Our purchasing office buys by open tender for regional district-heating utilities, whose workshops cut pipe-elbow and duct cladding from thin aluminium and galvanised sheet.
They need a CNC plasma cutting gantry table to replace hand marking and shears.

1. Quantity: 120 tables a year, all alike.
2. Cutting area 1,300 × 4,000 mm. Travel between end stops: 1,400 mm across, 4,000 mm along, 100 mm up and down.
3. Stock: sheet 1,220 × 4,000 mm, up to 1 mm thick, loaded by hand from either long side at a bed height of 600 to 800 mm. Now and then one steel plate 1,500 × 4,000 × 6 mm, 283 kg, lowered by crane.
4. Speed 8 m/min in both horizontal directions. Cut outlines within ±1 mm.
5. The torch is our standard 63 A air-cooled machine torch: barrel 35 mm across, torch 250 mm long, 12 mm lead with its ends fitted. The lifter must carry 3 kg. The matching 380 V source stands beside the table.
6. The table must find the sheet's surface before each cut. A torch that strikes a tipped-up part at full speed must give way unharmed and stop the machine.
7. Floor space 2.4 × 5.2 m, without source and control cabinet. At most 1,200 kg in service, before stock is loaded. Floors may be 20 mm out of level.
8. One shift a day, indoors, among hot dross and metal dust.
9. An emergency stop on each long side, to ISO 13850.
10. The control cabinet is a separate lot, so motor, signal and stop circuits must plug in.
11. Slag must come out with the sheet supports in place. Our own fitters change wearing parts, which must be open-market items or plain cut steel.
12. The maker is a steel fabricator with a small machine shop. It has no dies or moulds. Its mill can't take lengths of 1.9 m or more; its surface grinder takes 2 m.

The designer's answer:

## What the sheet and the bay decide

Cutting forces are nil, so the loads are weight, acceleration and accidents. I take 2 m/s² as the working acceleration: 8 m/min (133 mm/s) is then reached in 0.133²/(2 × 2) = 4.4 mm. I estimate 140 kg for the moving gantry, 20 kg of it the carriage with lifter and torch.

| Choice | Taken | Alternative, and why it loses |
|---|---|---|
| What moves | Gantry over a fixed sheet | A moving bed needs 4 + 4 = 8 m of floor; there are 5.2 m |
| Long drive | Rack and pinion | A 25 mm screw of 10 mm lead must turn at 800 rpm; over 4 m it whirls near 15.1 × 10⁷ × 22/4,000² = 208 rpm |
| Driven sides | Both | With one side driven, 280 N acts about 0.87 m from the rail, and the two blocks, 170 mm apart, take 1.4 kN each just to keep the beam square |
| Under the sheet | Dry slats and slag trays | 100 mm of water over the bed adds 660 kg and breaks the 1,200 kg limit |
| Long rails | On the frame's outer sides, under the ledge | On top they would lie where sheet is loaded |

## A bed that burns and is replaced

Fifty-five strips, 3 × 50 mm, stand at 78 mm pitch in slotted combs. They are bowed, so a straight cut across the table crosses them and can't follow one along. At a radius of 2,925 mm the bow between the inner combs (x = 235) and the outer ones (x = 710) is 78 mm, exactly one pitch. All eight combs can therefore be the same piece, with the slat one slot further on in the outer ones. The slats stand 20 mm above the combs, which is the depth that may burn away.

The heavy plate covers about 51 slats and puts 2,780/51 = 55 N on each. A cross tube under the combs gets about 750 N with slats and combs. Even with all of it at mid-span, the stress at the vent hole there is 750 × 1,510/4/12,200 = 23 MPa, a tenth of S235's yield.

Twelve ball transfers on the ledges help thin sheet in. They are not meant for the plate. Four slag trays run on angles and leave by the table's ends in hooked pairs, under the end panels. Over each hand hold in their end walls only 8.5 mm of thin sheet is left, which a full pair would bend, so a 10 mm square bar is welded behind it. The 1,200 kg limit leaves at most 300 kg for slag, so a pair of 50 kg may hold 150 kg more. At a friction of 0.5 it asks 200 × 9.81 × 0.5 = 980 N, or 490 N at each hold, and the bar there sees 490 × 110/4/167 = 81 MPa, of the 235 it can bear.

## Straight rails without a long mill

The 4,400 mm rail seats can't be milled. Each is a bright flat welded to the side tube, then drilled from one straight jig on the levelled frame. Eleven pins set the rail's height. Eighteen shim packs, in steps of 0.1 mm, set its line. This costs fitting time on every table.

The side tube, 80 × 160 × 4 mm, spans 1,660 mm between leg centres. With the carriage at that end it carries about 785 N and sags 785 × 1,660³/(48 × 210,000 × 5.98 × 10⁶) = 0.06 mm.

The beam is a 120 × 150 × 4 mm tube. Its depth of 120 mm lets both cross rails, 88 mm apart, lie on it. Under the carriage's 200 N it sags 0.02 mm. A 12 mm pad on top gives the threads their length, and both rail lands are ground in one setting. The beam's bolts sit in slots. Once the gantry is square, each end is reamed for two 10 mm dowels.

## One drive unit, three times

An 86 mm stepper drives a 20-tooth pinion of module 1.5 through a 20:60 toothed belt. One motor turn is π × 30/3 = 31.4 mm, so full speed is 255 rpm and a full step 0.16 mm.

| Axis | Needed | Drive gives |
|---|---|---|
| Y, along | 140 × 2 = 280 N, plus 100 N allowed for drag | 2 × 400 N running, 2 × 780 N peak |
| X, across | 20 × 2 = 40 N, plus 50 N for drag | 400 N running, 780 N peak |
| Z, up | 4.7 × 9.81 = 46 N | 500 N |

The peak asks 780 × 0.015/3 = 3.9 N m of a motor that holds 4.5 N m. From the teeth, the bearing next to the pinion sees 830 × 38/21 = 1.5 kN, well inside a 6202's static rating of about 3.7 kN.

The pinion is a bought gear, 15 mm wide, on a 12 mm journal; cut on the shaft, it could come only from the maker. Over its keyway 26.25/2 − 7.8 = 5.3 mm of steel is left under the teeth. At peak the 4 mm key is pressed with 780 × 15/6/(8 × 1.5) = 163 MPa, about half of C45's yield. A circlip holds the gear against the shaft's collar.

Left open, the pinions could catch fingers and dross. A channel welded to each end plate closes in the Y pinion from below and from both sides, up to 6.5 mm from the rack's teeth. It lies below the rail blocks and stops, and at the end of travel it is still 2,120 − 2,051 = 69 mm from the switch dog. Under the carriage, the lifter plate and the rack shut off front and back, and two screwed angles close the sides.

The unit swings on a pivot that lies on the rack's pitch line, so the push along the rack can't lever the pinion out. A spring of about 180 N gives 180 × 148/70 = 380 N into mesh. Tooth separation at peak is 780 × tan 20° = 284 N, and the unit's weight adds about 50 N. That margin is thin: a spring about 12% weak uses it up, so its bolt must set it shorter before release.

## A torch that may be hit

A 24 V gear motor at 420 rpm turns a Tr12 × 3 screw: 21 mm/s. The thread's slope of 0.09 is only a little below the friction of greased bronze on steel, but the gearbox adds drag, so it should hold without a brake. Two 12 mm rods in long ball bushes guide the slide.

The torch sits in a collar that rests in a 45° cone under three 2 N springs. With 8 N of torch it lifts at 14 N, and it tips over its 44 mm rim at 14 × 44/69.5 = 9 N at the tip. Two inductive switches report lift or tilt. While Z probes, that is the sheet's surface; at any other time it is a stop. Tilt shows at 2.5° (3 mm at the tip) and may go on to 10° (12 mm), which leaves 9 mm at the tip. With both axes at full speed the stop takes 4.4 × √2 = 6.2 mm, so switch and controls have (9 − 6.2)/188 = 15 ms. A hit just under the holder plate, 12 mm below the rim, leaves only 9 × 12/69.5 = 1.6 mm, which is too little. A harder collision stop than 2 m/s² must be worked out with the cabinet's maker, or the collar must tilt further.

## Materials and processes at 120 a year

| Family | Material | Process, and what it asks of the shape |
|---|---|---|
| Frame, beam | S235 hollow section | Sawn, welded; square ends, vents in closed tubes |
| Rail seats, beam pad | S235 bright flat | Sawn, jig-drilled; lands ground on the pad |
| Slats, combs | S235 | Laser; slats rolled, left bare to carry the arc's current |
| Uprights | S235 | Laser, fold, weld; walls stop 2 mm short of faces milled later |
| Panels, trays, covers, guards | DC01 | Laser, fold; slots take up weld error |
| Swing, carriage and lifter plates; lifter blocks | 6061 | Laser and milling; bores in one set-up |
| Pinion shaft | 42CrMo4 | Turned, keyways milled, seats ground; one collar for bearing and pinion |
| Torch sleeve | Phenolic laminate | Turned, slit; insulates the torch |

Rails, racks, pinions, motors, belts, bearings, screw set, switches, chains, feet, torch and source are bought.

## Leads with their ends on

Two drag chains of 100 mm radius take the cables to the gantry and the carriage. The torch lead lies at one edge and the signal cable at the other, over 50 mm apart. Five keyed sockets on a hood at the fixed end take the cabinet's cables. The torch lead and earth wire enter through holes open to an edge, so no fitted end has to come off there. The lead's source end is threaded through the chains, which are 77 × 32 mm inside. Cables for the far side run inside the beam, which has a hand hole at each end.

## Building and servicing

Weld and level the frame; fit panels, ledges, trays and slats. Press in the seats' pins and set the long rails, then the uprights, then square and dowel the beam. Carriage, bench-built drives and lifter follow, then cables and covers. In service, slats lift out. A drive unit comes away after its cover, plug, spring bolt and two shoulder screws; its pinion then slides off once the circlip is out.

## Check against the brief

The model that follows doesn't have the fixed stop buttons, the screwed-in combs and the suction duct asked for below, and it can't be released without them, nor before the torch can take a hit high up.

| Target | Verdict |
|---|---|
| 120 a year | Met in method: no dies or moulds; the hours per table, at ten tables a month, are still to be added up |
| Area 1,300 × 4,000 | Met: 1,370 × 4,016 between limit switches |
| Travel 1,400 × 4,000 × 100 | Met between stops: 1,400 × 4,040 × 100; the Z switches leave about 93 |
| Bed height; hand loading | Met with the gantry parked at the far end: 700 mm; ball transfers on both sides, whose tops stand 26 mm over the bed |
| 283 kg plate | Met by calculation |
| 8 m/min | To be tested: motor torque at 255 rpm, and the pinion's hold in mesh at peak force |
| ±1 mm | To be tested; the steppers run without encoders, so a lost step goes unseen |
| Torch fit; 3 kg | 3 kg is met: 46 N of the lifter's 500 N. The lead isn't shown to fit: its source end must pass the chains' 77 × 32 mm, and the buyer has yet to give its size; a 3 kg torch lifts only at about 38 N |
| Surface finding, collision | To be tested; missed for a hit high on the torch, which runs out of tilt before the machine stands, until the stop is harder or the tilt larger |
| 2.4 × 5.2 m | Met: 2.17 × 4.64 m, or 4.68 m with the gantry at the far end, where its drag chain stands out; drawing out a slag tray takes another 1.2 m at either end |
| 1,200 kg | Met by estimate, 900 to 960 kg, if the trays are emptied before they hold 1,200 − 960 = 240 kg of slag in all; to be weighed |
| Floor 20 mm out | Met: the M16 feet can raise a leg by 60 mm |
| Dross and dust, one shift | To be tested; rails and bearings have only their own wipers and seals, and the racks run open. Each pinion has a guard, against fingers as well as dross |
| Emergency stops | Missed for whoever loads the table; the circuit is to be tested with the cabinet. There is one on each upright, 720 mm up, but they travel with the gantry and can be 4 m from whoever loads the table. Each long side needs fixed buttons too, in the same circuit and within the loader's reach; places must be found clear of sheet and uprights, with only (2,400 − 2,170)/2 = 115 mm of floor width left on each side |
| Plug-in circuits | Met: five sockets, three for the steppers, one for signals and lifter motor, one for the stop circuit |
| Slag | To be tested: the trays leave with the slats in place, and the bars over their hand holds bear a full pair's pull; a trial must show whether the thin end walls stay straight under it, and whether two people can still draw such a pair |
| Wearing parts | Met but for the combs: pinions, torch parts, belts, bearings, rails and racks are open-market items, and slats are plain cut steel, as a flat strip springs into its slots: held at four combs, it bends tightest between the inner two, to a radius of about 2,400 mm, at 210,000 × 1.5/2,400 = 131 MPa. The combs are welded in, and a long cut above one can burn it, so they must be made to unscrew |
| Maker's machines | Met, at the price of shimming; the welded beam, 2,000 mm long, takes the grinder's whole length |

Fume extraction is left to the workshop. Galvanised sheet gives off zinc fume, so the space under the slats needs a suction duct for the workshop's extractor; its air flow is still to be calculated, and the filter must be safe with aluminium dust.

design.py (build123d, millimetres) builds the pieces and their assembly, and ends with product, the parts list, where each made piece names the folder of its shop programs. Its other words: bodies: what moves as one, the first standing still; joins: how the copies of a body hold; joints: a tree, each at 0 in the pose drawn; stops: copies that meet at the end of a range; loops: pins that close a linkage; couples: gears, screws, belts and cables; followers: pushed along until they touch; springs: their two ends; cables: drawn only; order: each copy with the way it comes from, and how far; show: about six seconds of the product at work; beside: lies by the product; carries: the load of its use; yearly: how many are made in a year; spec: the ratings, loads, sizes and flows of such a product; drives: what moves each axis; tools: tool points with their payload; tolerances: datums, sizes and fits that matter, by piece. Part 1 of 5:

FILE: design.py
"""CNC plasma cutting table for thin sheet: 1400 x 4000 x 100 travel, rack drives on X and Y, screw lifter on Z."""

import math
from collections import defaultdict
from contextlib import contextmanager

from build123d import *


# ---- Frame
BED_Z = 700  # ledges and slat tops
HALF_LENGTH, OPEN_X, LEDGE_W, LEDGE_T = 2320, 750, 125, 4
OPEN_Y = HALF_LENGTH - LEDGE_W
FRAME_TOP = BED_Z - LEDGE_T
SIDE_W, SIDE_H, SIDE_X, WALL, CAP_T = 80, 160, 795, 4, 4
SIDE_Z = FRAME_TOP - SIDE_H / 2
SIDE_BOTTOM = FRAME_TOP - SIDE_H
SIDE_LENGTH = 2 * (HALF_LENGTH - CAP_T)
INSIDE_X, OUTSIDE_X = SIDE_X - SIDE_W / 2, SIDE_X + SIDE_W / 2
END_W, END_H = 120, 100  # end tube
LEG, LEG_FOOT, FOOT_PLATE_T = 80, 72, 12
LEG_YS = (LEG / 2 - HALF_LENGTH, -620, 620, HALF_LENGTH - LEG / 2)
LONG_BAY, SHORT_BAY = LEG_YS[1] - LEG_YS[0] - LEG, LEG_YS[2] - LEG_YS[1] - LEG
TIE_W, TIE_H, TIE_WALL, LOWER_X, LOWER_Z = 40, 80, 3, 808, 170  # cross tubes and lower side tubes
CROSS_YS = (-1460, -730, 0, 730, 1460)
FOOT_H, FOOT_STUD, FOOT_D = 35, 100, 80
PANEL_T, PANEL_RECESS, PANEL_SCREW_ZS = 1.5, 15, (320, 490)
PANEL_GAP, PANEL_LAP, PANEL_SCREW_IN, PANEL_SLOT = 3, 36, 22, 6  # wings lap the legs; gap and slots take up a welded bay's length
SIDE_PANEL_Z, END_PANEL_Z = (212, 534), (290, 594)
RUNNER, RUNNER_T = 40, 4
SLAG_W, SLAG_L, SLAG_H, SLAG_T, SLAG_PITCH = 1490, 1150, 60, 1.5, 1155
SLAG_Z = LOWER_Z + TIE_H / 2 + RUNNER_T
HOLD_X, TRAY_BAR, TRAY_BAR_L = 300, 10, 150  # hand holds, and the square bar behind the strip over each
HOOK_X, HOOK_T, HOOK_W, HOOK_DROP, HOOK_THROAT = 500, 3, 10, 20, SLAG_PITCH - SLAG_L + 2 * SLAG_T  # an outer tray draws the inner one after it

# ---- Bed
SLAT_T, SLAT_H, SLAT_SPAN, SLAT_R, SLAT_PITCH, SLAT_COUNT = 3, 50, 1480, 2925, 78, 55
COMB_XS, COMB_T, COMB_H, COMB_SLOT, COMB_SLOTS = (-710, -235, 235, 710), 4, 64, 4.4, 28
COMB_Z, COMB_LENGTH = SIDE_BOTTOM + TIE_H, HALF_LENGTH - END_W
BALL_X, BALL_YS, BALL_SCREWS = 805, (450, 1350, 2250), 21  # for rolling thin sheet in; plate is lowered onto the slats by crane
LEDGE_SCREW_X, LEDGE_SCREW_YS = 768, (30, *(y - 45 for y in BALL_YS))
LEDGE_SLOT = 6  # slots under the screw heads take up the welded tube's length
END_LEDGE_GAP = 1  # to each side ledge, for the coat and the welded frame's width
END_SCREW_XS, END_SCREW_Y, END_SCREW_SINK = (-600, -200, 200, 600), 2290, 9
SHEET_W, SHEET_L, SHEET_T, SHEET_Y = 1220, 4000, 1, -2150

# ---- Drive unit, the same on Y and X: x along the rack, y toward it, z along the pinion from the plate that carries it
MODULE, PINION_TEETH, BACKLASH = 1.5, 20, 0.06
RACK_PITCH, PINION_R = math.pi * MODULE, MODULE * PINION_TEETH / 2
RACK, RACK_BACK, RACK_HOLE, RACK_SINK = 20, 18.5, 10.5, 7  # square section; its back and its holes from the pitch line
MOUNT_T, WINDOW_D, SWING, PIVOT_X, PIVOT_BUSH_D, PIVOT_BUSH_L = 12, 56, 2, 70, 14, 8
PIVOT_L, SWING_PLAY = 10, 0.2  # an ISO 7379 shoulder is 10 to 10.25 long, so the plate keeps 0.2 to 0.45 of play
SWING_T = PIVOT_L - SWING_PLAY
PIVOT_Y = PINION_R  # on the pitch line, so that the push along the rack can't lever the pinion out
PINION_Z, SHAFT_TIP, COLLAR_D, SHAFT_D, SPACER_L = (-36, -21), -38.5, 20, 15, 10
PINION_BORE, PINION_KEY, PINION_KEY_L, PINION_KEY_DEPTH, PINION_HUB_DEPTH = 12, 4, 12, 2.5, 1.8  # a bought gear on a journal of its own
PINION_SEAT_D, PINION_CLIP, PINION_CLIP_T = PINION_BORE - 0.01, (11.5, 1.1), 1  # h6; groove to DIN 471
GUARD_T, GUARD_W, GUARD_Y, GUARD_L = 2, 62, (-33, 7), 38  # channel round each Y pinion, under rack and rail seat
X_GUARD_T, X_GUARD_X, X_GUARD_Y, X_GUARD_W, X_GUARD_H, X_GUARD_SCREWS = 1.5, 34, -2.5, 27, 25, (11, 7)  # angles beside the X pinion, between front rail blocks and rack
BEARING_D, BEARING_W, BEARING_Z = 35, 11, -17  # 6202
CIRCLIP_Z = BEARING_Z + 2 * BEARING_W + SPACER_L
PULLEY_Z, PULLEY_L, PULLEY_HUB, PULLEY_FLANGE, PULLEY_FACE = CIRCLIP_Z + SPACER_L, 28, 8, 1.5, 17
BELT_Z = PULLEY_Z + PULLEY_HUB + PULLEY_FLANGE + PULLEY_FACE / 2
SHAFT_END, END_WASHER_T, KEY, KEY_L, KEY_Z = PULLEY_Z + PULLEY_L - 1, 4, 5, 20, 38
HOUSING_D, HOUSING_Z, FLANGE_D, FLANGE_T, FLANGE_PCD = 45, (-18.5, 20), 68, 7, 56
HOUSING_FIT, BEARING_FIT, LIP_D, CIRCLIP_GROOVE = HOUSING_D - 0.04, BEARING_D - 0.01, 30, (37, 1.6)  # f7, K7; groove to DIN 472
FLANGE_SCREWS = [(FLANGE_PCD / 2 * math.cos(a), FLANGE_PCD / 2 * math.sin(a)) for a in (math.radians(45 + 90 * k) for k in range(4))]
BELT_PITCH, BELT_W, BELT_TEETH, SMALL_TEETH, LARGE_TEETH, CENTRES = 5, 15, 90, 20, 60, 120.78  # HTD 5M
POST_L, MOTOR_PLATE_T, MOTOR_PLATE = 50, 8, (120, 90)
POSTS = [(x, CENTRES + y) for x in (-50, 50) for y in (-20, 20)]
MOTOR_Z = SWING_T + POST_L + MOTOR_PLATE_T
MOTOR_S, MOTOR_L, MOTOR_P, MOTOR_PILOT, MOTOR_SHAFT, MOTOR_SHAFT_L, MOTOR_FRONT, MOTOR_REAR = 86, 80, 69.6, 73, 14, 37, 9, 20  # NEMA 34
MOTOR_KEY_Z = MOTOR_SHAFT_L - 13
MOTOR_SOCKET_L, PLUG_AXIS, PLUG_TAIL = 10, 24, 34  # M12 power socket on the rear cap; its angled plug
SPRING_X, SPRING_Z, SPRING_POST_Y, ANCHOR_Y, LUG, LUG_L, LUG_SCREWS, ANCHOR_H = -78, 18, 38, 74, 16, 36, 12, 30
MESH_SPRING = dict(wire=2.5, outer=18, active_coils=8, free_length=54, fitted_length=40)  # 180 N; 385 N at the pinion, against 335 N from peak push and weight

# ---- Y axis and gantry
BEAM_FRONT, BEAM_W, BEAM_H, BEAM_Z, BEAM_LENGTH = 433, 120, 150, 850, 2000  # deep enough to lie under both rails
BEAM_Y, BEAM_TOP = BEAM_FRONT + BEAM_W / 2, BEAM_Z + BEAM_H
UPRIGHT_D, UPRIGHT_BOTTOM, GUSSET_X, GUSSET_Z, LIP_W, LIP_BOTTOM = 260, 465, 826, 730, 22, 505
UPRIGHT_Y = BEAM_FRONT + UPRIGHT_D / 2
Y_STROKE, Y_MIDDLE = 4040, UPRIGHT_Y - 95.5 * RACK_PITCH  # between the buffers; the switches trip 12 before each
Y_RANGE = (Y_MIDDLE - UPRIGHT_Y - Y_STROKE / 2, Y_MIDDLE - UPRIGHT_Y + Y_STROKE / 2)
SEAT_W, SEAT_T, SEAT_LENGTH, SEAT_Z = 80, 15, 4400, 615  # bright flat, longer than the mill, so the rails are shimmed straight on it
SHIM_L, SHIM_T, SHIM_HOLES = 236, 1, 4  # each pack is made up to a straightedge, 0.3 to 2 thick in steps of 0.1
RAIL_PIN, RAIL_PIN_L, RAIL_PIN_OUT, RAIL_PIN_PITCH, Y_PINS, X_PINS = 6, 12, 3, 420, 11, 5  # a rail is set against pins that are reamed in line after welding
SEAT_X = OUTSIDE_X + SEAT_T
RAIL_PITCH = 60
RAIL_20 = dict(w=20, h=17.5, waist=14.6, hole=6, head=9.5, sink=8.5, top=30, gap=4.6, wide=44, long=77.5, steel=50.5, bx=36, by=32, thread=5, deep=6)
RAIL_15 = dict(w=15, h=15, waist=11, hole=4.5, head=7.5, sink=5.3, top=28, gap=4.3, wide=34, long=61.4, steel=39.4, bx=26, by=26, thread=4, deep=5)
Y_RAIL_LENGTH, Y_RAIL_HOLES, Y_RAIL_Z, Y_BLOCK = 4300, 72, 635, 85
Y_RACK_TEETH, Y_RACK_HOLES, Y_PINION_Z = 873, 24, 565
BLOCK_SEAT_W, BLOCK_SEAT_DEPTH, Y_BLOCK_SINK, WELD_STEP = 50, 1, 6, 2  # the blocks' seat and the top are milled after welding; the walls stop short of both
MOUNT_X = SEAT_X + SHIM_T + RAIL_20["top"] + MOUNT_T - BLOCK_SEAT_DEPTH  # outer face of the end plates
LIP_Z = BEAM_LENGTH / 2 - MOUNT_X
BUFFER_D, BUFFER_H, BUFFER_STUD, BUFFER_Z, BUFFER_BLOCK_H = 20, 20, 18, 676, 28
Y_STOP, Y_STOP_Z, Y_STOP_SCREW_ZS = 30, (595, 690), (610, 640)
Y_STOP_Y = (Y_STROKE + UPRIGHT_D + Y_STOP) / 2 + BUFFER_H
Y_SENSOR, SENSOR_L, SENSOR_GAP, DOG_D, DOG_H, DOG_SINK, DOG_Y = (112, 25), 55, 2, 20, 27, 6.5, 2130
Y_SENSOR_GAP, LOW_HEAD_H = 1, 4  # a Y switch runs beside the rack, so its range is short; a DIN 7984 head lies flush in its dog's face
Y_SENSOR_TIP = SEAT_X + DOG_H + Y_SENSOR_GAP - MOUNT_X
TOP_T, BEAM_BOLT_X, BEAM_BOLT_GRID, BEAM_CABLE_D, BEAM_DOWEL, WASHER_T = 11, 942, (30, 38), 25, 10, 1.6
NUT_PLATE, NUT_PLATE_T = (100, 100), 10
HAND_HOLE, LID, LID_SCREWS = (84, 104), (112, 142), (44, 62)  # in each end of the beam, for laying its cables
SPAN_SETTING = 2  # each way, for the welded frame's width; once the beam is squared, each end is reamed for two dowels
STOP_BUTTON_AT, CONTACT_DEPTH = (720, 80), 47  # in each upright's rear wall: over the floor, and out from the end plate
COVER_T, COVER_W, COVER_OUT, COVER_FACE_Z, COVER_SCREW_Y, COVER_SCREW_ZS = 1.5, 180, 85, (575, 800), 116, (540, 680, 820)
GANTRY_BOARD, GANTRY_BOARD_Y, BOARD_T, BOARD_INSET, BOARD_POST = (110, 70), 222, 1.6, 5, 6
GANTRY_PLUGS = dict(trunk=(24, -22), lifter=(-24, 22), sensors=[(x, 0) for x in (-40, -24, -8, 8, 24, 40)])

# ---- X axis and carriage
TORCH_X, TORCH_Y, X_STROKE = -90 * RACK_PITCH, 330, 1400
X_RANGE = (-X_STROKE / 2 - TORCH_X, X_STROKE / 2 - TORCH_X)
PAD_T, PAD_LENGTH, LAND_W, LAND_DEPTH = 12, 1900, 18, 0.5  # the straightened beam is longer than the mill, so both rails' lands are ground in one setting
PAD_TOP = BEAM_TOP + PAD_T
LAND_Z = PAD_TOP - LAND_DEPTH
X_RAIL_LENGTH, X_RAIL_HOLES, X_RAIL_YS, X_BLOCK = 1860, 31, (457, 545), 60
X_RACK_TEETH, X_RACK_HOLES, X_PINION_Y = 320, 10, 492
CARRIAGE_Z = LAND_Z + RAIL_15["top"] + MOUNT_T  # top face of the carriage plate
CARRIAGE_W, CARRIAGE_FRONT, CARRIAGE_BACK, CARRIAGE_TOP = 200, 427, 690, 1243
CARRIAGE_SCREW_XS, CARRIAGE_DOWEL_X, CARRIAGE_COVER_SCREW_YS = (-88, -60, 60, 88), 25, (482, 550, 678)
BRACE, BRACE_T, BRACE_LAND, BRACE_X, BRACE_FOOT_YS, BRACE_SCREW_ZS = (52, 70), 12, 21, 88, (25, 45), (45, 62)  # gussets behind the lifter plate
X_STOP, X_STOP_T, X_STOP_W, X_STOP_Y, X_STOP_Z, X_STOP_SPREAD, X_STOP_SCREW = 50, 5, 48, 498, 34, 14, 30
X_STOP_X = X_STROKE / 2 + CARRIAGE_W / 2 + COVER_T + BUFFER_H
X_DOG_X, X_DOG_H, X_SENSOR_Y, X_WARNING = 80, 12, 488, 15  # a dog under the carriage half covers the switch in the pad 15 before the buffer
X_SENSOR_X, X_SENSOR_OUT = X_STROKE / 2 + X_DOG_X + DOG_D / 2 - X_WARNING, RAIL_15["top"] - LAND_DEPTH - X_DOG_H - SENSOR_GAP

# ---- Drag chains
LINK_PITCH, LINK_H, LINK_IN, LINK_PLATE, LINK_PIN, LINK_AXIS, CHAIN_R = 75, 39, 77, 4, 14, 20, 100
CHAIN_END_L, CHAIN_SCREW = 65, (45, 20)
FINGER, FINGER_X, FINGER_Z, TIE_X, LANE = (15, 4, 3), 55, 6, 63, 10.8  # the comb on each chain end that the cables are tied to
LANES = {"Y": dict(torch=3, earth=2, left=1, right=0, X=-1, stop=-2, trunk=-3), "X": dict(torch=3, earth=2, X=0, lifter=-3)}  # the arc at one edge, the signals at the other
CABLE_D = dict(torch=12, earth=5, left=8, right=8, X=8, stop=5, trunk=9, lifter=7)
Y_LINKS, Y_CHAIN_X, Y_CHAIN_FIXED, Y_CHAIN_MOVING, Y_TRAY_Z = 32, -950, 190, 640, 150
X_LINKS, X_CHAIN_Y, X_CHAIN_FIXED, X_CHAIN_MOVING, X_TRAY_Z = 14, 614, 190, 190, 883
TRAY_W, TRAY_T, TRAY_H = 140, 2, 32
Y_TRAY_L, Y_TRAY_START, Y_TRAY_SCREW = 1090, 20, (50, 56)
X_TRAY_L, X_TRAY_START, X_TRAY_H, X_TRAY_SCREWS, X_TRAY_SCREW_Z = 920, -900, 67, (60, 460, 860), 52
ARM_W, ARM_T, ARM_L, EARTH_X = 40, 10, 195, -855
BRACKET_T, Y_BRACKET_W, Y_BRACKET_SHIFT, Y_BRACKET_SCREWS, X_BRACKET_W, X_BRACKET_SCREW = 4, 80, 15, (25, -80), 96, 36
HOOD_L, HOOD_H, HOOD_SCREWS, HOOD_SCREW_Z = 76, 92, (25, 60), 20
SOCKETS = [(48, 54), (16, 54), (-16, 54), (-48, 54), (48, 22)]  # across and up on the hood: signals, X, Y2 and Y1 motors, stop circuit
SOCKET_PINS = (12, 4, 4, 4, 5)  # so that no motor plug fits a control socket
LEAD_HOLE, EARTH_HOLE = (-40, 22), (-10, 22)
LEAD_SLOT, WIRE_SLOT = 14, 6  # holes are open to an edge and their grommets slit, so that leads go in with their ends on
GANTRY_EARTH, CARRIAGE_EARTH, LUG_REACH, EARTH_BARREL, WORK_BARREL = (95, -70), (80, 95), 28, (3.8, 6), (5.8, 8)  # earth screws; lugs for 6 and 16 mm2

# ---- Lifter
LIFTER_W, LIFTER_T, LIFTER_Z, ROOF_T = CARRIAGE_W + 2 * COVER_T, 12, 857, 3
LIFTER_FACE, LIFTER_TOP = CARRIAGE_FRONT - LIFTER_T, CARRIAGE_TOP - ROOF_T
Z_RANGE, FLOAT, TIP_Z = (-15, 85), 16, BED_Z + SHEET_T + 1.5
SCREW_Y, SCREW_D, SCREW_LEAD, JOURNAL_D = 392, 12, 3, 8
BLOCK_BACK = LIFTER_FACE - SCREW_Y
ROD_X, ROD_D, ROD_SEAT, BUSH_D, BUSH_L, RELIEF_D = 35, 12, 3, 21, 57, 16
RODS = [(-ROD_X, 0), (ROD_X, 0)]
GUIDE, GUIDE_SCREWS = (100, 40, 65), [(x, z) for x in (-17, 17) for z in (12, 42)]
GUIDE_DOWEL_ZS, SMALL_BEARING, SMALL_POCKET = (12, 42), (22, 7), 8  # 608
SMALL_FIT, SMALL_SLIDE, WAVE_H = SMALL_BEARING[0] - 0.01, SMALL_BEARING[0] + 0.02, 1.2  # the lower ring is tight, the upper slides on a wave washer
BUSH_FIT = BUSH_D + 0.04  # room for retaining compound
WIPER_D, WIPER_H = 18, 3  # under each bush
HOLDER_T, HOLDER_R = 12, 45
CONE_D, CONE_H = 52, 4  # a 45 degree cone centres the collar and lets it tip 10 degrees any way over its rim
HOLDER_TOP = LIFTER_Z - Z_RANGE[1]
NUT_D, NUT_L, NUT_FLANGE, NUT_SCREW_X = 22, 25, (40, 5), 15.5
HEAD, HEAD_Z = (128, 38, 16), LIFTER_Z + GUIDE[2] - Z_RANGE[0] + NUT_FLANGE[1]  # cross head
ROD_L, ROD_THREAD = HEAD_Z - HOLDER_TOP + 2 * ROD_SEAT, 14
TOP_BLOCK, TOP_BLOCK_Z, TOP_BLOCK_SCREW_X, TOP_BLOCK_DOWEL_X = (70, 40, 15), 1057, 19, 29
SHELF, SHELF_Z, SHELF_SCREW_X, COUPLING, COUPLING_Z = (70, 46, 10), 1102, 26, (20, 25), 1075
COUPLING_SCREWS = [(2.5, -7, z) for z in (3.5, COUPLING[1] - 3.5)]
GEAR_D, GEAR_L, CAN_L, GEAR_SHAFT_L, GEAR_BOSS, GEAR_PCD = 42, 41.5, 67, 22, 25, 32
GEAR_SCREWS = [(sx * GEAR_PCD / 8 ** 0.5, sy * GEAR_PCD / 8 ** 0.5) for sx in (-1, 1) for sy in (-1, 1)]
SWITCH, SWITCH_HOLES, SWITCH_X, SWITCH_GLAND = (27.8, 15.9, 10.3), ((-11.1, -13.1), (11.1, -2.8)), 67, 4  # sealed V3 with a moulded lead
PLUNGER_X, PLUNGER_OUT, PLUNGER_TRAVEL, TRIP = -6.3, 8, 7, 4.5  # it switches at 0.8 to 1.6, and is pressed by TRIP at the hard stop
SWITCH_SEATS = [(1, HEAD_Z + Z_RANGE[0] + TRIP - PLUNGER_OUT), (-1, HEAD_Z + HEAD[2] + Z_RANGE[1] - TRIP + PLUNGER_OUT)]
LIFTER_BOARD, LIFTER_BOARD_AT, LIFTER_CABLE_AT, LIFTER_CABLE_D = (62, 110), (49, 1177), (64, 1096), 16  # behind the plate, out of the fume
LIFTER_PLUGS = dict(limits=[(12, 40), (-12, 40)], motor=(20, 11), trunk=(0, -8), sensors=[(12, -38), (-12, -38)])
TORCH_D, TORCH_L, SLEEVE_D, SLEEVE_FLANGE, SLIT = 35, 250, 40, (44, 2), 2
COLLAR, COLLAR_H, COLLAR_PCD, COLLAR_HOLE, CLAMP_Y, CLAMP_SEAT, CLAMP_THREAD, SHOULDER_L = 88, 16, 68, 14, -32, 12, 16, 50
HOLDER_BOLTS, TORCH_SENSORS = ([(COLLAR_PCD / 2 * math.cos(math.radians(a)), COLLAR_PCD / 2 * math.sin(math.radians(a))) for a in angles] for angles in ((90, 210, 330), (15, 165)))
TORCH_SENSOR_SINK = 14  # a countersink keeps the collar's metal away from each switch's face
CUP_FLANGE, CUP_D, CUP_BORE, CUP_L = (16, 2), 7.6, 6.2, SHOULDER_L - COLLAR_H - FLOAT
HOLDER_SPRING = dict(wire=0.7, outer=9.6, active_coils=12, free_length=39, fitted_length=SHOULDER_L - COLLAR_H - CUP_FLANGE[1])  # 2 N each: the torch lifts at 14 N and tips at 9 N
DOOR_FRONT, DOOR_FACE, DOOR_KNEE, DOOR_Z, DOOR_OPEN = 280, 112, 380, (853, 1238.5), 118
HINGE_Y, HINGE_ZS, HINGE_L, LEAF_W, LEAF_T, KNUCKLE_D, HINGE_SCREW = 413, (1070, 1200), 44, 15, 2.5, 7, (9, 12)
HINGE_X = -LIFTER_W / 2 - KNUCKLE_D / 2
MAGNET, MAGNET_AT, TAB_H = (10, 3), (89, 1170), 36  # above every wire
ROOF_SCREW_XS, ROOF_CABLE = (-80, 0, 80), (61, 362)
CARRIAGE_LEAD, CARRIAGE_CABLE = (-68, 458), (70, 458)  # where the torch lead and the torch switches' cables leave the carriage cover

# ---- Plasma source
SOURCE, SOURCE_AT, SOURCE_FOOT, SOURCE_SOCKETS = (240, 500, 385), (-1315, -1270), 15, (60, 50)
BEZEL_T, GRILLE_Z, FAN = 9, 165, (120, 38)
PLUG_R, PLUG_AT, NIPPLE_R, NIPPLE_AT = 32, (-1600, -10), 8, (-1600, 40)  # where the mains cord and the air hose end
CONTROL_PORT, CONTROL_R, CONTROL_L, CONTROL_AT = (-70, 300), 9.5, 36, (-1600, -170)  # the source's CNC socket at the rear, and where its lead ends

LEAD_IN, EDGE, SLIP = 0.5, 1, 0.1  # chamfers of seats and of outer edges; play of pilots
COARSE = {3: 0.5, 4: 0.7, 5: 0.8, 6: 1, 8: 1.25, 16: 2}
CLEAR = {3: 3.4, 4: 4.5, 5: 5.5, 6: 6.6, 8: 9}
SINK = {4: 8, 5: 10, 6: 11}  # counterbores for ISO 4762 heads
PX, NX, PY, NY, PZ, NZ = (1, 0, 0), (-1, 0, 0), (0, 1, 0), (0, -1, 0), (0, 0, 1), (0, 0, -1)
FOOT, HUNG, CORNER = (Align.CENTER, Align.CENTER, Align.MIN), (Align.CENTER, Align.CENTER, Align.MAX), (Align.MIN,) * 3
BOTH = (-1, 1)


# ---- Features that many pieces share
def row(count, pitch, middle=0):
    return [middle + (k - (count - 1) / 2) * pitch for k in range(count)]


def corners(dx, dy, x=0, y=0):
    return [(x + sx * dx, y + sy * dy) for sx in BOTH for sy in BOTH]


def on(points, z=0):
    return [(x, y, z) for x, y in points]


def drill(spots, way, d, depth):
    """Round holes that enter at the spots and run the given way."""
    with Locations(*[Plane(origin=spot, z_dir=way) for spot in spots]):
        Cylinder(d / 2, depth, align=FOOT, mode=Mode.SUBTRACT)


def pointed(spots, way, d, depth):
    """Blind holes that end in the drill's point."""
    drill(spots, way, d, depth)
    with Locations(*[Plane(origin=Vector(spot) + Vector(way) * depth, z_dir=way) for spot in spots]):
        Cone(d / 2, 0, 0.3 * d, align=FOOT, mode=Mode.SUBTRACT)


def tap(spots, way, m, depth):
    """Blind threads, drilled three pitches deeper."""
    drill(spots, way, m, depth)
    pointed(spots, way, round(m - COARSE[m], 1), depth + 3 * COARSE[m])


def sunk(spots, way, d, through, head, depth):
    drill(spots, way, d, through)
    drill(spots, way, head, depth)


def lead_in(spots, way, d):
    with Locations(*[Plane(origin=spot, z_dir=way) for spot in spots]):
        Cone(d / 2 + LEAD_IN, d / 2, LEAD_IN, align=FOOT, mode=Mode.SUBTRACT)


def seat(spots, way, d, depth):
    """Bores with a chamfer at the mouth."""
    drill(spots, way, d, depth)
    lead_in(spots, way, d)


def slab(x, y, z, mode=Mode.ADD):
    """A block between the limits given for each axis."""
    with Locations((min(x), min(y), min(z))):
        Box(abs(x[1] - x[0]), abs(y[1] - y[0]), abs(z[1] - z[0]), align=CORNER, mode=mode)


def outline(points, plane=Plane.XY):
    """A polygon; a third number rounds that corner."""
    with BuildSketch() as sketch:
        Polygon(*[p[:2] for p in points], align=None)
        for x, y, r in (p for p in points if len(p) == 3):
            fillet(sketch.vertices().sort_by_distance((x, y, 0))[0], r)
    face = sketch.face()
    return plane * (face if face.normal_at().Z > 0 else -face)


def folded(points, t, plane, r=None):
    """The section of a folded sheet: one face runs through the points, the metal lies to its left, and bends have the inside radius r."""
    r, points = r or t, [Vector(p) for p in points]
    ways = [(b - a).normalized() for a, b in zip(points, points[1:])]
    near, far = [], []
    for p, a, b in zip(points, [ways[0], *ways], [*ways, ways[-1]]):
        q = p + Vector(-a.Y - b.Y, a.X + b.X) * (t / (1 + a.dot(b)))
        turn = a.cross(b).Z
        radii = ((), ()) if abs(turn) < 1e-6 else ((r + t,), (r,)) if turn > 0 else ((r,), (r + t,))
        near.append((p.X, p.Y, *radii[0]))
        far.append((q.X, q.Y, *radii[1]))
    return outline(near + far[::-1], plane)


def turned(points):
    """A half section (radius, z), to revolve about z."""
    return outline(points, Plane.XZ)


def keyhole(plane, d, width, length, depth):
    """A hole at the plane's origin that is open along its x."""
    with BuildSketch() as sketch:
        Circle(d / 2)
        Rectangle(length, width, align=(Align.MIN, Align.CENTER))
    extrude(plane * sketch.sketch, depth, dir=plane.z_dir, mode=Mode.SUBTRACT)


def box_section(w, h, wall):
    """Hollow section across x, with corners of two walls' radius."""
    with BuildSketch(Plane.YZ) as section:
        RectangleRounded(w, h, 2 * wall)
        RectangleRounded(w - 2 * wall, h - 2 * wall, wall, mode=Mode.SUBTRACT)
    return section.sketch


def hexagon(flats, z, height, mode=Mode.ADD):
    extrude(Plane.XY.offset(z) * Face(Wire.make_polygon([Vector(flats / 3 ** 0.5, 0).rotate(Axis.Z, 60 * k) for k in range(6)])), height, dir=PZ, mode=mode)


def board_holes(size):
    return corners(size[0] / 2 - BOARD_INSET, size[1] / 2 - BOARD_INSET)


def rack_holes(teeth, count):
    return row(count, teeth * RACK_PITCH / count)


def block_holes(rail, ys, spread):
    return [p for y in ys for s in BOTH for p in corners(rail["bx"] / 2, rail["by"] / 2, s * spread, y)]


Y_BLOCK_HOLES = block_holes(RAIL_20, [Y_RAIL_Z - Y_PINION_Z], Y_BLOCK)
X_BLOCK_HOLES = block_holes(RAIL_15, [y - X_PINION_Y for y in X_RAIL_YS], X_BLOCK)
ANCHOR_HOLES = [(SPRING_X + s * LUG_SCREWS, ANCHOR_Y) for s in BOTH]
SPRING_POST_HOLES = [(SPRING_X + s * LUG_SCREWS, SPRING_POST_Y) for s in BOTH]
PIVOT_HOLES = [(PIVOT_X, PIVOT_Y), (-PIVOT_X, PIVOT_Y)]  # pivot and guide screw
MOTOR_HOLES = corners(MOTOR_P / 2, MOTOR_P / 2)
BALL_HOLE_YS = [y + s * BALL_SCREWS for y in BALL_YS for s in BOTH]
Y_BRACKET_AT = UPRIGHT_Y - Y_CHAIN_MOVING + CHAIN_SCREW[0] + Y_BRACKET_SHIFT
Y_BRACKET_HOLES = [(Y_BRACKET_AT + s * Y_BRACKET_SCREWS[0], Y_BRACKET_SCREWS[1]) for s in BOTH]
Y_BRACKET_DROP = Y_TRAY_Z + TRAY_T + 2 * CHAIN_R - Y_PINION_Z
X_BRACKET_RISE = X_TRAY_Z + TRAY_T + 2 * CHAIN_R - CARRIAGE_Z
X_TRAY_HOLES = [X_TRAY_START + k * X_TRAY_L + x for k in (0, 1) for x in X_TRAY_SCREWS]
X_TRAY_Y = BEAM_FRONT + BEAM_W + TRAY_W / 2
BEAM_DOWELS = [(0, s * BEAM_BOLT_GRID[1]) for s in BOTH]
PAD_BOLTS = [(x, X_PINION_Y + PINION_R + RACK_HOLE - BEAM_Y) for x in rack_holes(X_RACK_TEETH, X_RACK_HOLES)] + corners(X_STOP_X + X_STOP_SCREW, X_STOP_SPREAD, 0, X_STOP_Y - BEAM_Y)
X_SENSORS = [(s * X_SENSOR_X, X_SENSOR_Y - BEAM_Y) for s in BOTH]
X_DOGS = [(s * X_DOG_X, X_SENSOR_Y - X_PINION_Y) for s in BOTH]
X_GUARD_HOLES = corners(X_GUARD_X + X_GUARD_SCREWS[0], X_GUARD_SCREWS[1], 0, X_GUARD_Y)
BRACE_FEET = [(s * BRACE_X, CARRIAGE_FRONT + y - X_PINION_Y) for s in BOTH for y in BRACE_FOOT_YS]
Y_PIN_HOLES = [(x, -(RAIL_20["w"] + RAIL_PIN) / 2) for x in row(Y_PINS, RAIL_PIN_PITCH)]  # under each Y rail
X_PIN_HOLES = [(x, (RAIL_15["w"] + RAIL_PIN) / 2) for x in row(X_PINS, RAIL_PIN_PITCH)]  # behind the front X rail; the carriage sets the rear one as it is screwed down
LANDS = [(y - BEAM_Y - LAND_W / 2, y - BEAM_Y + LAND_W / 2) for y in X_RAIL_YS]
BLOCK_SHOULDER = Y_RAIL_Z + RAIL_20["wide"] / 2 - Y_PINION_Z


# ---- Frame: sections lie along x
def make_side_tube():
    with BuildPart() as tube:
        extrude(box_section(SIDE_W, SIDE_H, WALL), SIDE_LENGTH / 2, both=True)
        drill([(s * y, SIDE_X - LEDGE_SCREW_X, SIDE_H / 2) for s in BOTH for y in LEDGE_SCREW_YS], NZ, 4, WALL)
        drill([(s * y, SIDE_X - BALL_X, SIDE_H / 2) for s in BOTH for y in BALL_HOLE_YS], NZ, 4, WALL)
        drill([(0, 0, -SIDE_H / 2)], PZ, 5, WALL)  # weld vent
    return tube.part


def make_side_cap():
    with BuildPart() as cap:
        with BuildSketch():
            RectangleRounded(SIDE_W, SIDE_H, 2 * WALL)
        extrude(amount=CAP_T)
    return cap.part


def make_end_tube():
    with BuildPart() as tube:
        extrude(box_section(END_W, END_H, WALL), INSIDE_X, both=True)
        drill([(x, END_SCREW_Y - HALF_LENGTH + END_W / 2, END_H / 2) for x in END_SCREW_XS], NZ, 4, WALL)
    return tube.part


def make_leg():
    with BuildPart() as leg:  # stands on x = 0; +z faces the middle of the table
        extrude(box_section(LEG, LEG, WALL), SIDE_BOTTOM - LEG_FOOT, dir=PX)
        heights, across = [z - LEG_FOOT for z in PANEL_SCREW_ZS], LEG / 2 - PANEL_SCREW_IN
        for s in BOTH:
            drill([(x, s * across, -LEG / 2) for x in heights], PZ, 4, WALL)  # side panels
            drill([(x, s * LEG / 2, across) for x in heights], (0, -s, 0), 4, WALL)  # end panels
    return leg.part


def make_foot_plate():
    with BuildPart() as plate:
        with BuildSketch():
            RectangleRounded(LEG, LEG, 2 * WALL)
            Circle(8, mode=Mode.SUBTRACT)  # M16
        extrude(amount=FOOT_PLATE_T)
    return plate.part


def tie_tube(length):
    with BuildPart() as tube:
        extrude(box_section(TIE_W, TIE_H, TIE_WALL), length / 2, both=True)
        drill([(0, 0, -TIE_H / 2)], PZ, 5, TIE_WALL)  # weld vent
    return tube.part


def make_cross_tube():
    return tie_tube(2 * INSIDE_X)


def make_long_lower_tube():
    return tie_tube(LONG_BAY)


def make_short_lower_tube():
    return tie_tube(SHORT_BAY)


def make_tray_runner():
    with BuildPart() as angle:
        extrude(outline([(0, 0), (RUNNER, 0), (RUNNER, RUNNER_T), (RUNNER_T, RUNNER_T), (RUNNER_T, RUNNER), (0, RUNNER)], Plane.YZ), HALF_LENGTH, both=True)
    return angle.part


def make_tray_arm():
    start = LOWER_X + TIE_W / 2
    with BuildPart() as arm:
        slab((0, ARM_L), (-ARM_W / 2, ARM_W / 2), (-ARM_T / 2, ARM_T / 2))
        drill([(-Y_CHAIN_X - start + s * Y_TRAY_SCREW[1], 0, ARM_T / 2) for s in BOTH], NZ, 5, ARM_T)
        drill([(-EARTH_X - start, 0, ARM_T / 2)], NZ, 8, ARM_T)  # earth point
    return arm.part


def make_rail_seat():
    rack_z, top = Y_PINION_Z + PINION_R + RACK_HOLE - SEAT_Z, SEAT_T / 2
    with BuildPart() as flat:
        Box(SEAT_LENGTH, SEAT_W, SEAT_T)
        pointed([(x, Y_RAIL_Z + y - SEAT_Z, top) for x, y in Y_PIN_HOLES], NZ, RAIL_PIN, 10)  # H7
        tap([(x, Y_RAIL_Z - SEAT_Z, top) for x in row(Y_RAIL_HOLES, RAIL_PITCH)], NZ, 5, 9)
        tap([(x, rack_z, top) for x in rack_holes(Y_RACK_TEETH, Y_RACK_HOLES)], NZ, 6, 9)
        tap([(s * DOG_Y, Y_PINION_Z + Y_SENSOR[1] - SEAT_Z, top) for s in BOTH], NZ, 6, 9)
        drill([(s * Y_STOP_Y, z - SEAT_Z, top) for s in BOTH for z in Y_STOP_SCREW_ZS], NZ, 8, SEAT_T)
    return flat.part


def make_rail_shim():
    with BuildPart() as shim:
        Box(SHIM_L, RAIL_20["w"], SHIM_T, align=FOOT)
        drill([(x, 0, 0) for x in row(SHIM_HOLES, RAIL_PITCH)], PZ, RAIL_20["hole"], SHIM_T)
    return shim.part


def make_slat_comb():
    floor, w, lead = BED_Z - SLAT_H - COMB_Z, COMB_SLOT / 2, 4
    slots = [(x + dx, y) for x in row(COMB_SLOTS, SLAT_PITCH, COMB_SLOTS * SLAT_PITCH / 2)
             for dx, y in ((-w - lead, COMB_H), (-w, COMB_H - lead), (-w, floor), (w, floor), (w, COMB_H - lead), (w + lead, COMB_H))]
    with BuildPart() as comb:
        extrude(outline([(0, 0), (0, COMB_H), *slots, (COMB_LENGTH, COMB_H), (COMB_LENGTH, 0)]), COMB_T / 2, both=True)
    return comb.part


def make_slat():
    sweep = 2 * math.degrees(math.asin(SLAT_SPAN / 2 / SLAT_R))
    with BuildPart() as slat:  # rolled to the bow that its slots keep
        with BuildSketch(Plane(origin=(0, 0, 0), x_dir=PY, z_dir=PX)):
            with Locations((0, SLAT_H / 2)):
                Rectangle(SLAT_T, SLAT_H)
        revolve(axis=Axis((0, SLAT_R, 0), PZ), revolution_arc=sweep / 2)
        mirror(about=Plane.YZ)
    return slat.part


def make_side_ledge():
    with BuildPart() as ledge:  # half a side; x from the middle of the table, y from the bed's edge
        slab((0, HALF_LENGTH), (0, LEDGE_W), (-LEDGE_T / 2, LEDGE_T / 2))
        with BuildSketch():
            with Locations(*[(y, LEDGE_SCREW_X - OPEN_X) for y in LEDGE_SCREW_YS], *[(y, BALL_X - OPEN_X) for y in BALL_HOLE_YS]):
                SlotOverall(LEDGE_SLOT, CLEAR[4])
        extrude(amount=LEDGE_T / 2, both=True, mode=Mode.SUBTRACT)
    return ledge.part


def make_end_ledge():
    with BuildPart() as ledge:
        slab((END_LEDGE_GAP - OPEN_X, OPEN_X - END_LEDGE_GAP), (0, LEDGE_W), (0, LEDGE_T))
        with Locations(*[(x, END_SCREW_Y - OPEN_Y, LEDGE_T) for x in END_SCREW_XS]):
            CounterSinkHole(CLEAR[4] / 2, END_SCREW_SINK / 2, counter_sink_angle=90)  # sheets slide in over these screws
    return ledge.part


def panel(bay, heights):
    """Faces -y; its two wings are screwed onto the legs from outside."""
    x, tip, lap = bay / 2 - PANEL_GAP, bay / 2 + PANEL_LAP, -PANEL_RECESS
    with BuildPart() as sheet:
        extrude(folded([(tip, lap), (x, lap), (x, PANEL_T), (-x, PANEL_T), (-x, lap), (-tip, lap)], PANEL_T, Plane.XY), heights[1] - heights[0])
        with BuildSketch(Plane.XZ.offset(PANEL_RECESS)):
            with Locations(*[(s * (bay / 2 + PANEL_SCREW_IN), z - heights[0]) for s in BOTH for z in PANEL_SCREW_ZS]):
                SlotCenterToCenter(PANEL_SLOT, CLEAR[4])
        extrude(amount=PANEL_T, mode=Mode.SUBTRACT)
    return sheet.part


def make_long_panel():
    return panel(LONG_BAY, SIDE_PANEL_Z)


def make_short_panel():
    return panel(SHORT_BAY, SIDE_PANEL_Z)


def make_end_panel():
    return panel(2 * INSIDE_X, END_PANEL_Z)


def make_slag_tray():
    x = SLAG_W / 2
    with BuildPart() as tray:
        extrude(folded([(-x, SLAG_H), (-x, 0), (x, 0), (x, SLAG_H)], SLAG_T, Plane.XZ), SLAG_L / 2, both=True)
    return tray.part


def make_slag_tray_end():
    x, h = SLAG_W / 2 - SLAG_T, SLAG_H - SLAG_T
    with BuildPart() as end:
        extrude(outline([(-x, 0, SLAG_T), (x, 0, SLAG_T), (x, h), (-x, h)]), SLAG_T / 2, both=True)
        with BuildSketch():
            with Locations((-HOLD_X, 38), (HOLD_X, 38)):
                SlotOverall(110, 24)  # hand holds
        extrude(amount=SLAG_T, both=True, mode=Mode.SUBTRACT)
    return end.part


def make_tray_bar():
    with BuildPart() as bar:
        Box(TRAY_BAR_L, TRAY_BAR, TRAY_BAR, align=HUNG)
    return bar.part


def make_tray_hook():
    far, w = HOOK_THROAT + HOOK_W, HOOK_W
    with BuildPart() as hook:  # its shank is welded inside the inner tray's end wall, whose top is y = 0
        extrude(outline([(0, 0), (0, -2 * HOOK_DROP), (-w, -2 * HOOK_DROP, 2), (-w, w, 4), (far, w, 4), (far, -HOOK_DROP, 2), (far - w / 2, -HOOK_DROP, 2),
                         (HOOK_THROAT, -HOOK_DROP / 2), (HOOK_THROAT, 0)]), HOOK_T / 2, both=True)
    return hook.part


def make_y_stop():
    with BuildPart() as stop:  # x up; the screws run along z, the buffer along y
        slab((0, Y_STOP_Z[1] - Y_STOP_Z[0]), (-Y_STOP / 2, Y_STOP / 2), (-Y_STOP / 2, Y_STOP / 2))
        drill([(z - Y_STOP_Z[0], 0, Y_STOP / 2) for z in Y_STOP_SCREW_ZS], NZ, CLEAR[8], Y_STOP)
        drill([(BUFFER_Z - Y_STOP_Z[0], Y_STOP / 2, 0)], NY, 6, Y_STOP)
    return stop.part


def switch_dog(height, sink):
    with BuildPart() as dog:
        Cylinder(DOG_D / 2, height, align=FOOT)
        chamfer(dog.edges().sort_by(Axis.Z)[-1], EDGE)
        sunk([(0, 0, height)], NZ, CLEAR[6], height, SINK[6], sink)
    return dog.part


def make_switch_dog():
    return switch_dog(DOG_H, LOW_HEAD_H)


def make_carriage_dog():
    return switch_dog(X_DOG_H, DOG_SINK)


def make_y_chain_tray():
    y, (end, across) = TRAY_W / 2, Y_TRAY_SCREW
    with BuildPart() as tray:
        extrude(folded([(-y, TRAY_H), (-y, 0), (y, 0), (y, TRAY_H)], TRAY_T, Plane.YZ), Y_TRAY_L)
        drill([(x, s * across, 0) for x in (end, Y_TRAY_L - end) for s in BOTH], PZ, CLEAR[5], TRAY_T)
        drill([(Y_CHAIN_FIXED - CHAIN_SCREW[0] - Y_TRAY_START, s * CHAIN_SCREW[1], 0) for s in BOTH], PZ, CLEAR[4], TRAY_T)
        drill([(x, -y, HOOD_SCREW_Z) for x in HOOD_SCREWS], PY, CLEAR[4], TRAY_W)
    return tray.part


def make_socket_hood():
    y, t = TRAY_W / 2 + TRAY_T, TRAY_T
    with BuildPart() as hood:  # straddles the start of the tray; its face looks along -x
        extrude(folded([(y, 6), (y, HOOD_H), (-y, HOOD_H), (-y, 6)], t, Plane.YZ), HOOD_L)
        extrude(folded([(0, HOOD_H), (-2 * t, HOOD_H), (-2 * t, 0)], t, Plane.XZ), y - 2 * t, both=True)
        drill([(x, -y, HOOD_SCREW_Z) for x in HOOD_SCREWS], PY, CLEAR[4], 2 * y)
        drill([(-2 * t, -u, v) for u, v in SOCKETS], PX, 20.2, t)  # GX20
        for (u, v), d, slot in ((LEAD_HOLE, 25, LEAD_SLOT), (EARTH_HOLE, 12, WIRE_SLOT)):
            keyhole(Plane(origin=(-2 * t, -u, v), x_dir=NZ, z_dir=PX), d, slot, v, t)
    return hood.part


# ---- Uprights, in the drive unit's coordinates: x along the rail, y up from the pinion, z outward
def make_end_plate():
    x = UPRIGHT_D / 2 - WALL
    with BuildPart() as plate:
        slab((-x, x), (UPRIGHT_BOTTOM - Y_PINION_Z, BEAM_Z - TOP_T - Y_PINION_Z), (-MOUNT_T, 0))
        drill([(0, 0, 0)], NZ, WINDOW_D, MOUNT_T)
        slab((-x, x), (BLOCK_SHOULDER - BLOCK_SEAT_W, BLOCK_SHOULDER), (-MOUNT_T, BLOCK_SEAT_DEPTH - MOUNT_T), Mode.SUBTRACT)
        sunk(on(Y_BLOCK_HOLES), NZ, CLEAR[5], MOUNT_T, SINK[5], Y_BLOCK_SINK)
        drill(on([*PIVOT_HOLES, GANTRY_EARTH]), NZ, 8, MOUNT_T)
        drill(on(ANCHOR_HOLES), NZ, 5, MOUNT_T)
        drill(on(Y_BRACKET_HOLES), NZ, 6, MOUNT_T)
        drill([(s * Y_SENSOR[0], Y_SENSOR[1], 0) for s in BOTH], NZ, 12, MOUNT_T)  # M12 x 1
        tap([(u, v + GANTRY_BOARD_Y, 0) for u, v in board_holes(GANTRY_BOARD)], NZ, 3, 7)
    return plate.part


def upright_wall(side, button=False):
    x, inner, gusset, top = UPRIGHT_D / 2, WELD_STEP - MOUNT_T, GUSSET_X - MOUNT_X, BEAM_Z - WELD_STEP
    shape = [(inner, UPRIGHT_BOTTOM), (inner, GUSSET_Z), (gusset, BEAM_Z - TOP_T), (gusset, top),
             (LIP_Z, top), (LIP_Z, LIP_BOTTOM), (LIP_Z - 14, LIP_BOTTOM), (LIP_Z - 45, UPRIGHT_BOTTOM)]
    with BuildPart() as wall:
        extrude(folded([(x, gusset), (x, LIP_Z), (x - LIP_W, LIP_Z)], WALL, Plane.XZ), BEAM_Z, both=True)
        extrude(outline([(w, z - Y_PINION_Z) for w, z in shape], Plane.ZY), x, both=True, mode=Mode.INTERSECT)
        drill([(COVER_SCREW_Y, z - Y_PINION_Z, LIP_Z) for z in COVER_SCREW_ZS], NZ, 4, WALL)
        if button:
            drill([(x, STOP_BUTTON_AT[0] - Y_PINION_Z, STOP_BUTTON_AT[1])], NX, 22.3, WALL)  # 22 mm stop button
        if side < 0:
            mirror(about=Plane.YZ, mode=Mode.REPLACE)
    return wall.part


def make_right_hand_wall():
    return upright_wall(1)


def make_left_hand_wall():
    return upright_wall(-1)


def make_right_button_wall():
    return upright_wall(1, button=True)


def make_left_button_wall():
    return upright_wall(-1, button=True)


def make_buffer_block():
    with BuildPart() as block:  # from the bar of the Y stops
        Box(BUFFER_BLOCK_H, Y_STOP, Y_STOP)
    return block.part


def make_pinion_guard():
    x, (floor, top) = GUARD_W / 2, GUARD_Y
    with BuildPart() as guard:
        extrude(folded([(-x, top), (-x, floor), (x, floor), (x, top)], GUARD_T, Plane.XY.offset(-MOUNT_T - GUARD_L)), GUARD_L)
        slab((-20, 20), (floor, floor + GUARD_T), (-31.5, -25.5), Mode.SUBTRACT)  # dust falls out here
    return guard.part


def make_upright_top():
    y, beam = UPRIGHT_D / 2 - WALL, BEAM_Y - UPRIGHT_Y
    with BuildPart() as top:  # x outward from the middle of the beam's bolts
        slab((GUSSET_X - BEAM_BOLT_X, BEAM_LENGTH / 2 - 2 * WALL - BEAM_BOLT_X), (-y, y), (-TOP_T / 2, TOP_T / 2))
        with BuildSketch():
            with Locations((0, 48)):
                RectangleRounded(76, 114, 12)  # cables to the X chain
            with Locations((0, beam)):
                Circle(18)  # clears the beam's grommet
            with Locations(*corners(*BEAM_BOLT_GRID, 0, beam)):
                SlotCenterToCenter(2 * SPAN_SETTING, CLEAR[8])
        extrude(amount=TOP_T, both=True, mode=Mode.SUBTRACT)
        drill([(x, beam + v, TOP_T / 2) for x, v in BEAM_DOWELS], NZ, BEAM_DOWEL, TOP_T)  # H7
    return top.part


def make_motor_cover():
    t, x, edge, face = COVER_T, COVER_W / 2, UPRIGHT_D / 2 - 2, LIP_Z + COVER_OUT
    low, face_low, face_high, high = (z - Y_PINION_Z for z in (LIP_BOTTOM, *COVER_FACE_Z, BEAM_Z))
    root, tip, knee = LIP_Z + 2 * t, face - 2 * t, 4
    with BuildPart() as cover:
        extrude(folded([(edge, LIP_Z + t), (x, LIP_Z + t), (x, face), (-x, face), (-x, LIP_Z + t), (-edge, LIP_Z + t)], t, Plane.XZ), high, both=True)
        extrude(outline([(LIP_Z, low), (root, low), (tip, face_low), (face, face_low), (face, face_high), (tip, face_high), (root, high), (LIP_Z, high)], Plane.ZY),
                edge, both=True, mode=Mode.INTERSECT)
        for flap in ([(face, face_high), (face, face_high + knee / 2), (root, high)], [(root, low), (face, face_low - knee / 2), (face, face_low)]):
            extrude(folded(flap, t, Plane.ZY), x - 2 * t, both=True)  # sloping top and bottom
        drill([(s * COVER_SCREW_Y, z - Y_PINION_Z, LIP_Z) for s in BOTH for z in COVER_SCREW_ZS], PZ, CLEAR[4], t)
    return cover.part


def make_y_chain_bracket():
    chain, low = -Y_CHAIN_X - MOUNT_X, Y_BRACKET_DROP - BRACKET_T
    with BuildPart() as bracket:
        extrude(folded([(0, Y_BRACKET_SCREWS[1] + 15), (0, low), (chain + 50, low)], BRACKET_T, Plane.ZY), Y_BRACKET_W / 2, both=True)
        drill([(x - Y_BRACKET_AT, y, 0) for x, y in Y_BRACKET_HOLES], PZ, CLEAR[6], BRACKET_T)
        drill([(-Y_BRACKET_SHIFT, low, chain + s * CHAIN_SCREW[1]) for s in BOTH], PY, CLEAR[4], BRACKET_T)
    return bracket.part


def junction_board(size):
    with BuildPart() as board:
        with BuildSketch():
            RectangleRounded(*size, 2)
            with Locations(*board_holes(size)):
                Circle(1.6, mode=Mode.SUBTRACT)
        extrude(amount=BOARD_T)
    return board.part


def make_gantry_board():
    return junction_board(GANTRY_BOARD)


def make_lifter_board():
    return junction_board(LIFTER_BOARD)


# ---- Beam
def make_beam_tube():
    low, ends = -BEAM_H / 2, [s * BEAM_BOLT_X for s in BOTH]
    with BuildPart() as tube:
        extrude(box_section(BEAM_W, BEAM_H, WALL), BEAM_LENGTH / 2 - CAP_T, both=True)
        drill([p for x in ends for p in on(corners(*BEAM_BOLT_GRID, x), low)], PZ, CLEAR[8], WALL)
        drill([(x + u, v, low) for x in ends for u, v in BEAM_DOWELS], PZ, BEAM_DOWEL, WALL)  # H7
        drill([(x, 0, low) for x in ends], PZ, BEAM_CABLE_D, WALL)
        drill(on(X_SENSORS, -low), NZ, 15, WALL)
        drill(on(PAD_BOLTS + [(x, X_RAIL_YS[0] + y - BEAM_Y) for x, y in X_PIN_HOLES], -low), NZ, 10, WALL)  # run-out for the pad's taps and reamer
        drill([(x, BEAM_W / 2, X_TRAY_Z + X_TRAY_SCREW_Z - BEAM_Z + low) for x in X_TRAY_HOLES], NY, 4, WALL)
    return tube.part


def make_beam_cap():
    with BuildPart() as cap:
        with BuildSketch():
            RectangleRounded(BEAM_W, BEAM_H, 2 * WALL)
            RectangleRounded(*HAND_HOLE, 12, mode=Mode.SUBTRACT)
        extrude(amount=CAP_T)
        drill(on(corners(*LID_SCREWS)), PZ, 4, CAP_T)
    return cap.part


def make_beam_lid():
    with BuildPart() as lid:
        with BuildSketch():
            RectangleRounded(*LID, 6)
        extrude(amount=COVER_T)
        drill(on(corners(*LID_SCREWS)), PZ, CLEAR[4], COVER_T)
    return lid.part


def make_beam_nut_plate():
    with BuildPart() as plate:
        with BuildSketch():
            RectangleRounded(*NUT_PLATE, 3)
            Circle(BEAM_CABLE_D / 2, mode=Mode.SUBTRACT)
        extrude(amount=NUT_PLATE_T)
        drill(on(corners(*BEAM_BOLT_GRID)), PZ, 8, NUT_PLATE_T)
        drill(on(BEAM_DOWELS), PZ, BEAM_DOWEL, NUT_PLATE_T)  # H7
    return plate.part


def make_beam_pad():
    top = PAD_T / 2
    with BuildPart() as pad:
        Box(PAD_LENGTH, BEAM_W, PAD_T)
        for land in LANDS:
            slab((-PAD_LENGTH / 2, PAD_LENGTH / 2), land, (top - LAND_DEPTH, top), Mode.SUBTRACT)
        drill([(x, X_RAIL_YS[0] + y - BEAM_Y, top) for x, y in X_PIN_HOLES], NZ, RAIL_PIN, PAD_T)  # H7
        tap([(x, y - BEAM_Y, top - LAND_DEPTH) for x in row(X_RAIL_HOLES, RAIL_PITCH) for y in X_RAIL_YS], NZ, 4, 7.5)
        drill(on(PAD_BOLTS, top), NZ, 6, PAD_T)
        drill(on(X_SENSORS, top), NZ, 12, PAD_T)  # M12 x 1
    return pad.part

def make_x_stop():
    with BuildPart() as stop:  # the foot points along y
        extrude(outline([(0, 0), (X_STOP, 0), (X_STOP, X_STOP_T), (X_STOP_T, X_STOP_T), (X_STOP_T, X_STOP), (0, X_STOP)], Plane.YZ), X_STOP_W / 2, both=True)
        drill([(s * X_STOP_SPREAD, X_STOP_SCREW, 0) for s in BOTH], PZ, CLEAR[6], X_STOP_T)
        drill([(0, 0, X_STOP_Z)], PY, 6, X_STOP_T)
    return stop.part


def make_x_chain_tray():
    y, chain_end = TRAY_W / 2, X_CHAIN_FIXED - CHAIN_SCREW[0] - X_TRAY_START - X_TRAY_L
    with BuildPart() as tray:
        extrude(folded([(-y, X_TRAY_H), (-y, 0), (y, 0), (y, TRAY_H)], TRAY_T, Plane.YZ), X_TRAY_L)
        drill([(x, -y, X_TRAY_SCREW_Z) for x in X_TRAY_SCREWS], PY, CLEAR[4], TRAY_T)
        drill([(chain_end, X_CHAIN_Y - X_TRAY_Y + s * CHAIN_SCREW[1], 0) for s in BOTH], PZ, CLEAR[4], TRAY_T)
    return tray.part


# ---- Drive unit
GUIDE_SLOT = (-1.5, 2 * PIVOT_X * math.sin(math.radians(SWING)) - 0.3, 10.6)


def make_swing_plate():
    top, (low, high, width) = CENTRES + 31, GUIDE_SLOT
    with BuildPart() as plate:
        extrude(outline([(-36, -38, 15), (36, -38, 15), (86, 1, 8), (86, 29, 8), (48, 55, 10), (48, 78, 10), (59, 89, 6), (59, top, 6),
                         (-59, top, 6), (-59, 89, 6), (-48, 78, 10), (-48, 48, 6), (-97, 48, 3), (-97, 24, 6), (-84, 0, 8)]), SWING_T)
        seat([(0, 0, SWING_T)], NZ, HOUSING_D, SWING_T)  # H7
        seat([(PIVOT_X, PIVOT_Y, SWING_T)], NZ, PIVOT_BUSH_D, SWING_T)  # H7
        with BuildSketch():
            with Locations((-PIVOT_X, PIVOT_Y + (low + high) / 2)):
                SlotCenterToCenter(high - low, width, rotation=90)
        extrude(amount=SWING_T, mode=Mode.SUBTRACT)
        drill(on(FLANGE_SCREWS + SPRING_POST_HOLES), PZ, 5, SWING_T)
        drill(on(POSTS), PZ, 6, SWING_T)
    return plate.part


def make_bearing_housing():
    low, high = HOUSING_Z
    with BuildPart() as housing:
        revolve(turned([(0, low), (HOUSING_FIT / 2 - LEAD_IN, low), (HOUSING_FIT / 2, low + LEAD_IN), (HOUSING_FIT / 2, high), (0, high)]), Axis.Z)
        with Locations((0, 0, SWING_T)):
            Cylinder(FLANGE_D / 2, FLANGE_T, align=FOOT)
        drill([(0, 0, low)], PZ, LIP_D, high - low)
        seat([(0, 0, high)], NZ, BEARING_FIT, high - BEARING_Z)
        drill([(0, 0, CIRCLIP_Z)], PZ, *CIRCLIP_GROOVE)
        drill(on(FLANGE_SCREWS, SWING_T), PZ, CLEAR[5], FLANGE_T)
    return housing.part


def pinion_section():
    """Involute teeth of 20 degrees, one of them on +x."""
    pressure = math.radians(20)
    base, root, tip = PINION_R * math.cos(pressure), PINION_R - 1.25 * MODULE, PINION_R + MODULE
    involute = lambda r: math.tan(a := math.acos(min(base / r, 1))) - a
    half = lambda r: (RACK_PITCH / 2 - BACKLASH) / (2 * PINION_R) + involute(PINION_R) - involute(r)
    polar = lambda r, a: (r * math.cos(a), r * math.sin(a))
    radii, step = [base + (tip - base) * f for f in (0, 0.1, 0.3, 0.6, 1)], 2 * math.pi / PINION_TEETH
    with BuildSketch() as section:
        with BuildLine():
            for a in (k * step for k in range(PINION_TEETH)):
                for s in BOTH:
                    Line(polar(root, a + s * half(base)), polar(base, a + s * half(base)))
                    Spline([polar(r, a + s * half(r)) for r in radii])
                ThreePointArc(polar(tip, a - half(tip)), polar(tip, a), polar(tip, a + half(tip)))
                ThreePointArc(polar(root, a + half(base)), polar(root, a + step / 2), polar(root, a + step - half(base)))
        make_face()
    return section.sketch


SEAT_D, PULLEY_SEAT_D, KEY_DEPTH, END_THREAD = SHAFT_D + 0.01, SHAFT_D - 0.02, 3, 14  # k5 and h7
RUN_OUT_D, RUN_OUT_W = 14.6, 2  # for the grinding wheel
